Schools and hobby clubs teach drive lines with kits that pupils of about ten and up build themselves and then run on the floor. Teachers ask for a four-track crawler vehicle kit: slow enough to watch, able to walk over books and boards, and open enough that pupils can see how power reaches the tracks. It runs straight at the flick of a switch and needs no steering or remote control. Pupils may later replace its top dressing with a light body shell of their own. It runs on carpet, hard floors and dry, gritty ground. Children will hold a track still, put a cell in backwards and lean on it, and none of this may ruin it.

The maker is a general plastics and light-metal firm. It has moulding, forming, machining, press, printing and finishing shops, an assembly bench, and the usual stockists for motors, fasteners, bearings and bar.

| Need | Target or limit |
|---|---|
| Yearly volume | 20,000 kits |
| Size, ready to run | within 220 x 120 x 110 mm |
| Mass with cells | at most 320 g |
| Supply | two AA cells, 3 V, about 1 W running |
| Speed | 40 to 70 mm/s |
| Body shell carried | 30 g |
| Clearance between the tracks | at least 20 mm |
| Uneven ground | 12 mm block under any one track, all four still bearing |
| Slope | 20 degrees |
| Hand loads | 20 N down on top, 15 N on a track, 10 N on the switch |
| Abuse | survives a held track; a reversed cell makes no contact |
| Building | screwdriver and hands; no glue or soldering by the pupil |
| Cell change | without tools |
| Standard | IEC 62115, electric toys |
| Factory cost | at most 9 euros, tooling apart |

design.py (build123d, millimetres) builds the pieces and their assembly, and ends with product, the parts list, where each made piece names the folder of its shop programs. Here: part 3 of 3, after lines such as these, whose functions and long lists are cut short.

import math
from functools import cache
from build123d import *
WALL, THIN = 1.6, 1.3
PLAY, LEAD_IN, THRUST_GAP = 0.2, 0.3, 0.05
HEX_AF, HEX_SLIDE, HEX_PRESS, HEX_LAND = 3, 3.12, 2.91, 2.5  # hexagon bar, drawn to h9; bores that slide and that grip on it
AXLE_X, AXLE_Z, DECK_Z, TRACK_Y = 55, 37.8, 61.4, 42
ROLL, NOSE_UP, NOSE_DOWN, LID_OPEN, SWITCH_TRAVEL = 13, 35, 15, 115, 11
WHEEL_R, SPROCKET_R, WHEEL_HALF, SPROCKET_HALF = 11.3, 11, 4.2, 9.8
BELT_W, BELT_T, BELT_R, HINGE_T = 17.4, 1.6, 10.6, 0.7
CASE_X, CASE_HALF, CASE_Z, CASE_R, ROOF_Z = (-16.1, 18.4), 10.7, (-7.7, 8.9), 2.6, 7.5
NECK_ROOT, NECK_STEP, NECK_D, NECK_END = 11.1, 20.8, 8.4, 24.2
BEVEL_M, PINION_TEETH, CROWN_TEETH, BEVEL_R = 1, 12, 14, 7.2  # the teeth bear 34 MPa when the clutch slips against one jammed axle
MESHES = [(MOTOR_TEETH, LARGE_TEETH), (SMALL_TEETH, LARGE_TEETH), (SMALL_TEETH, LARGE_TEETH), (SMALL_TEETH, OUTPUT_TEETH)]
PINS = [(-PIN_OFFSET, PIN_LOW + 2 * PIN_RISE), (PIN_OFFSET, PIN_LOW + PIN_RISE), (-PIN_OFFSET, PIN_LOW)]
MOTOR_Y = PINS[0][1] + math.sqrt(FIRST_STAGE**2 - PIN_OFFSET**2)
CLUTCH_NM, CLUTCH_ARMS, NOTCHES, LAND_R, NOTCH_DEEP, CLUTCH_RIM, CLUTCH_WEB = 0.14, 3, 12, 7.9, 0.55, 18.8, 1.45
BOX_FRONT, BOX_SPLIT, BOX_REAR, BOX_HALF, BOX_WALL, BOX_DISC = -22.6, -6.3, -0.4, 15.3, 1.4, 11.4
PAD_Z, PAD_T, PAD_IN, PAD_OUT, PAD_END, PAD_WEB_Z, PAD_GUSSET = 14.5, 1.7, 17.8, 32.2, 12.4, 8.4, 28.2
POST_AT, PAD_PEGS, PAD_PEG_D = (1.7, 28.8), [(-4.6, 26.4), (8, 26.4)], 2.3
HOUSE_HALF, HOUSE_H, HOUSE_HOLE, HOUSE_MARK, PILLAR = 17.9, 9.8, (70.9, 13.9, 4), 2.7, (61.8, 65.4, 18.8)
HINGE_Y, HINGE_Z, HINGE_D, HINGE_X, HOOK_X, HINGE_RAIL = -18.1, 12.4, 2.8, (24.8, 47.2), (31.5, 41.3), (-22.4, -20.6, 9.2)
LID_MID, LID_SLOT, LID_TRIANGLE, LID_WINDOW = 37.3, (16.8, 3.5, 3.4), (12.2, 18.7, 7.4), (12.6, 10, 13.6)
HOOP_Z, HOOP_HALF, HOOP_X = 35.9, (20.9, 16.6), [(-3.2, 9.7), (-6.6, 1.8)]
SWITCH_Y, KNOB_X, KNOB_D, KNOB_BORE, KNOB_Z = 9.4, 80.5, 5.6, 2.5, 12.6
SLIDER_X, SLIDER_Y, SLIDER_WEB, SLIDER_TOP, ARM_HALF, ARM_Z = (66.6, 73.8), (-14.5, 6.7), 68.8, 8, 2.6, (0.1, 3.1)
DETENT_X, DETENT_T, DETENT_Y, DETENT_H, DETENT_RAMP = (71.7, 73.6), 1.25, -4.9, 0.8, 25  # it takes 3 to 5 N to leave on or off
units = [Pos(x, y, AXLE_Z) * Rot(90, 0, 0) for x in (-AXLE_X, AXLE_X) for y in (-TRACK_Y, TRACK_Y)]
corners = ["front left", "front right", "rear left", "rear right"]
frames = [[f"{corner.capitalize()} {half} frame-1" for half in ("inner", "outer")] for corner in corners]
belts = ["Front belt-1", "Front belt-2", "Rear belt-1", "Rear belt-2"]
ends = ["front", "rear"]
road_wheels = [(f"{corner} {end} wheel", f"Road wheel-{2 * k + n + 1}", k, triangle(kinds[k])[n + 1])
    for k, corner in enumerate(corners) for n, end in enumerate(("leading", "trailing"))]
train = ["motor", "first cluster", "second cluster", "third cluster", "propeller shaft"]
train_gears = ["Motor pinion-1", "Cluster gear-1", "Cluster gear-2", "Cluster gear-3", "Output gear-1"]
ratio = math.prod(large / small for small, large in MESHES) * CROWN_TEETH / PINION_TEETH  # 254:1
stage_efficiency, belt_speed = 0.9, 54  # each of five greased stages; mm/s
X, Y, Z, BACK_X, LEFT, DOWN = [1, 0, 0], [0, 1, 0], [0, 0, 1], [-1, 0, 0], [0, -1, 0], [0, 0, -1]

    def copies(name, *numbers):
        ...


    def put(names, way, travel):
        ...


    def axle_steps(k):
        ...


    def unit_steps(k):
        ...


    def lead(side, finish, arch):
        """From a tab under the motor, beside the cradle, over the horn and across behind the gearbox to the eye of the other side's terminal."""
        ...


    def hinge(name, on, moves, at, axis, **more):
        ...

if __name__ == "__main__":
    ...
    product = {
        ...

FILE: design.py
        "joins": [
            ["Motor pinion-1", "Motor shaft-1", "press"],
            ["Motor cradle-1", "Gearbox front-1", "snap"],
            ["Switch wiper-1", "Switch slider-1", "clamp"],  # the slider's ribs and the housing's roof also shut it in
            ["Battery lid-1", "Deck-1", "snap"],  # its hinge bar behind the hook and lip, and its loop under the barb
            *[[f"Cell-{n}", "Deck-1", "rests"] for n in (1, 2)],  # each is also squeezed by its spring and shut in by the lid
            *[[terminal, "Deck-1", "clamp"] for terminal in ("Spring terminal-1", "Plus terminal-1", *copies("Switch terminal", 1, 2))],
            ["Contact spring-1", "Spring terminal-1", "solder"],
            ["Contact spring-2", "Switch terminal-2", "solder"],
            *[[f"Sprocket-{k + 1}", f"Axle shaft-{k // 2 + 1}", "press"] for k in range(4)],
        ],
        "joints": [
            hinge("rear axle", "frame", "rear axle", (AXLE_X, 0, AXLE_Z), LEFT, after={"front axle roll": 0}),
            *[hinge(name, "frame", name, (BOX_SPLIT, x, AXLE_Z + y), X) for name, (x, y) in zip(train, [(0, MOTOR_Y), *PINS, (0, 0)])],
            hinge("front axle roll", "frame", "front housing", (-AXLE_X, 0, AXLE_Z), X, range=[-ROLL, ROLL], holds_by="load", lifted=True),
            *[hinge(f"{corner} swing", ("front housing", "frame")[k // 2], f"{corner} unit", units[k].position, Y,
                range=[-NOSE_DOWN, NOSE_UP], holds_by="load", lifted=True) for k, corner in enumerate(corners)],
            hinge("front pinion", "front housing", "front pinion", (NECK_STEP - AXLE_X, 0, AXLE_Z), X),
            hinge("front axle", "front housing", "front axle", (-AXLE_X, 0, AXLE_Z), LEFT),
            *[hinge(name, f"{corners[k]} unit", name, (units[k] * Pos(*at)).position, LEFT) for name, _, k, at in road_wheels],
            hinge("lid", "frame", "lid", (LID_MID, HINGE_Y, DECK_Z + HINGE_Z), X, range=[0, LID_OPEN], holds_by=["Battery lid-1", "Deck-1"]),
            {"name": "switch", "type": "slide", "on": "frame", "moves": "switch", "at": [SLIDER_WEB, SWITCH_Y, DECK_Z], "axis": LEFT,
                "range": [0, SWITCH_TRAVEL], "holds_by": ["Switch slider-1", "Deck-1"]},
        ],
        "limbs": [{"name": "detent", "of": "Switch slider-1", "axis": BACK_X,
            "at": [sum(DETENT_X) / 2, SWITCH_Y + SLIDER_Y[0] + THIN, DECK_Z + SLIDER_TOP - DETENT_T / 2],
            "box": [[DETENT_X[0] - PLAY, SLIDER_Y[0] + THIN, SLIDER_TOP - DETENT_T - PLAY], [DETENT_X[1] + PLAY, 0, HOUSE_H]], "range": [0, 6]}],
        "followers": [{"joint": "detent", "between": ["detent", "Deck-1"], "toward": -1}],
        "stops": [
            {"joint": "front axle roll", "at": ROLL, "between": [frames[1][0], "Deck-1"]},
            {"joint": "front axle roll", "at": -ROLL, "between": [frames[0][0], "Deck-1"]},
            *[{"joint": f"{corner} swing", "at": at, "between": [frames[k][0], f"{ends[k // 2].capitalize()} axle housing-1"]}
                for k, corner in enumerate(corners) for at in (-NOSE_DOWN, NOSE_UP)],
            *[{"joint": "lid", "at": at, "between": ["Battery lid-1", "Deck-1"]} for at in (0, LID_OPEN)],
            *[{"joint": "switch", "at": at, "between": ["Switch slider-1", "Deck-1"]} for at in (0, SWITCH_TRAVEL)],
        ],
        "loops": [{"between": ["front pinion", "propeller shaft"], "type": "slot", "at": [CASE_X[1] - AXLE_X, HEX_AF / math.sqrt(3), AXLE_Z],
            "axis": Y, "along": X}],
        "couples": [
            {"follows": "propeller shaft", "drive": "rear axle", "ratio": CROWN_TEETH / PINION_TEETH, "between": ["Axle pinion-2", "Axle gear-2"]},
            {"follows": "front axle", "drive": "front pinion", "ratio": PINION_TEETH / CROWN_TEETH, "between": ["Axle gear-1", "Axle pinion-1"]},
            *[{"follows": train[k], "drive": train[k + 1], "ratio": -MESHES[k][1] / MESHES[k][0], "between": train_gears[k:k + 2]} for k in (3, 2, 1, 0)],
            *[{"follows": name, "drive": f"{ends[k // 2]} axle", "between": [copy, f"Sprocket-{k + 1}"], "belt": belts[k]} for name, copy, k, _ in road_wheels],
        ],
        "bends": [["Switch wiper-1", other] for other in copies("Switch terminal", 1, 2)],
        "drives": [{"joint": "rear axle", "by": ["Motor-1", "Motor shaft-1"], "rated": 0.0007 * ratio * stage_efficiency**5,
            "peak": CLUTCH_NM * CROWN_TEETH / PINION_TEETH * stage_efficiency, "speed": math.degrees(belt_speed / (SPROCKET_R + HINGE_T / 2))}],
        "tools": [{"on": "Deck-1", "at": [POST_AT[0], 0, DECK_Z + PAD_Z], "payload_kg": 0.03}],  # a body shell in place of the cage; its mass is an estimate
        "rolls": {"along": BACK_X, "wheels": [[name, copy] for name, copy, *_ in road_wheels[5::2]], "driven_by": road_wheels[-1][0]},
        # One rail: 3 V from two AA cells in series, 0.3 A running and 2.1 A stalled.
        # Left cell's plus, Plus terminal-1, blue lead, motor, yellow lead, Spring terminal-1, coil, right cell's minus.
        # The wiper bridges the two switch terminals behind the cells; opening it stops the drive.
        # A jammed track slips the clutch at about 0.8 A; the motor's PTC ends a stall in the gearbox itself.
        "cables": [
            lead(-1, "yellow plastic", [((-17, 16, 82.5), (1, -0.1, -0.1)), ((-5.3, 13.8, 80), (1, -0.2, -0.2)), ((0.3, 12.6, 78.7), (1, -0.6, -0.3)),
                ((3.4, 7, 76.5), (0.1, -1, -0.4)), ((3.2, -4, 71), (0.2, -0.8, -0.6))]),
            lead(1, "blue plastic", [((-16, 14.6, 87), (1, -0.1, 0.5)), ((-3, 11, 92), (1, -0.5, 0)), ((3.4, 2, 86), (0.1, -0.7, -0.7)),
                ((3.6, -5.5, 73), (0.1, -0.3, -1))]),
        ],
        "order": [
            {"put": ["Deck-1"]},
            # Coils and leads are soldered to their terminals on the bench, so no iron comes near the plastic
            put("Switch terminal-1", DOWN, 20),
            {"group": "rear contact", "steps": [{"put": ["Switch terminal-2"]}, put("Contact spring-2", BACK_X, 10)]},
            put("@rear contact", DOWN, 20),
            {"group": "switch", "steps": [{"put": ["Switch slider-1"]}, put("Switch wiper-1", Z, 10)]},
            put("@switch", DOWN, 25),
            # The front plate is screwed on first; the axle's nose goes into it, and the gearbox slides onto the axle's neck
            put("End plate-1", DOWN, 15),
            put(copies("Deck screw", 1, 2), DOWN, 12),
            {"group": "front axle", "steps": axle_steps(0)},
            {"put": ["@front axle"], "path": [[12, 0, 0], [0, 0, -30]]},
            {"group": "gearbox", "steps": [
                {"put": ["Gearbox front-1"]},
                put(copies("Gear pin", 1, 2, 3), X, 20),
                *[put(gear, X, 25) for gear in (*train_gears[1:4], "Clutch hub-1", "Output gear-1")],
                put("Gearbox rear-1", X, 15),
                put("Gear cover-1", DOWN, 25),
                put(copies("Gearbox screw", 1, 2, 3, 4), X, 15),
            ]},
            {"put": ["@gearbox"], "path": [[3.4, 0, 0], [0, 0, -48]]},
            put(copies("Deck screw", 5, 6), DOWN, 12),
            put("Propeller shaft-1", X, 65),
            {"group": "rear axle", "steps": axle_steps(1)},
            put("@rear axle", X, 55),
            put("End plate-2", X, 20),
            put(copies("Deck screw", 3, 4), DOWN, 12),
            {"group": "motor", "steps": [{"put": ["Motor-1", "Motor shaft-1"]}, put("Motor pinion-1", X, 10)]},
            {"put": ["@motor"], "path": [[-15, 0, 0], [0, 0, 25]]},
            {"put": ["Motor cradle-1"], "path": [[-8, 0, 0], [0, 0, 25]]},
            # The two terminals, which hang on the motor's leads, plug onto the well's wall
            {"group": "front contact", "steps": [{"put": ["Spring terminal-1"]}, put("Contact spring-1", X, 10)]},
            put("@front contact", Z, 15),
            put("Plus terminal-1", Z, 15),
            # A unit is pressed on until its sprocket's floor meets the axle's end; the axle's far end, or the hub on it, is backed up
            *[step for k, corner in enumerate(corners) for step in ({"group": corner, "steps": unit_steps(k)}, put(f"@{corner}", (LEFT, Y)[k % 2], 35))],
            put(copies("Cell", 1, 2), Z, 20),
            {"put": ["Battery lid-1"], "turn": {"at": [LID_MID, HINGE_Y, DECK_Z + HINGE_Z], "axis": X, "angle": 60}, "from": [0, 0.8, 0.6], "travel": 12},
            put("Roll cage-1", Z, 35),
            put(copies("Deck screw", 7, 8), DOWN, 12),
        ],
        "show": [
            {"move": {"switch": SWITCH_TRAVEL}, "seconds": 0.5},
            {"move": {"rear axle": 275, "front axle roll": 0}, "seconds": 1, "steady": True},
            {"move": {"rear axle": 495, "front axle roll": 0, "front left swing": 25, "front right swing": 25}, "seconds": 0.8, "steady": True},
            {"move": {"rear axle": 715, "front axle roll": 0, "front left swing": 0, "front right swing": 0, "rear left swing": 22, "rear right swing": 22},
                "seconds": 0.8, "steady": True},
            {"move": {"rear axle": 935, "front axle roll": 0, "rear left swing": 0, "rear right swing": 0}, "seconds": 0.8, "steady": True},
            {"move": {"rear axle": 1100, "front right swing": 20, "front axle roll": 11}, "seconds": 0.6, "steady": True},
            {"move": {"rear axle": 1320, "front right swing": 0, "front left swing": 20, "front axle roll": -11}, "seconds": 0.8, "steady": True},
            {"move": {"rear axle": 1485, "front left swing": 0, "front axle roll": 0}, "seconds": 0.6, "steady": True},
            {"move": {"switch": 0}, "seconds": 0.4},
        ],
        "spec": {"size": [200, 103, 100], "grams": 266, "volts": 3, "watts": 1, "loads": [
            {"on": "Roll cage-1", "newtons": 20, "way": DOWN, "at": [0, 0, DECK_Z + HOOP_Z]},
            {"joint": "front left swing", "newtons": 15},
            {"joint": "front axle roll", "newtons": 15},
            {"joint": "switch", "newtons": 10},
        ]},
    }
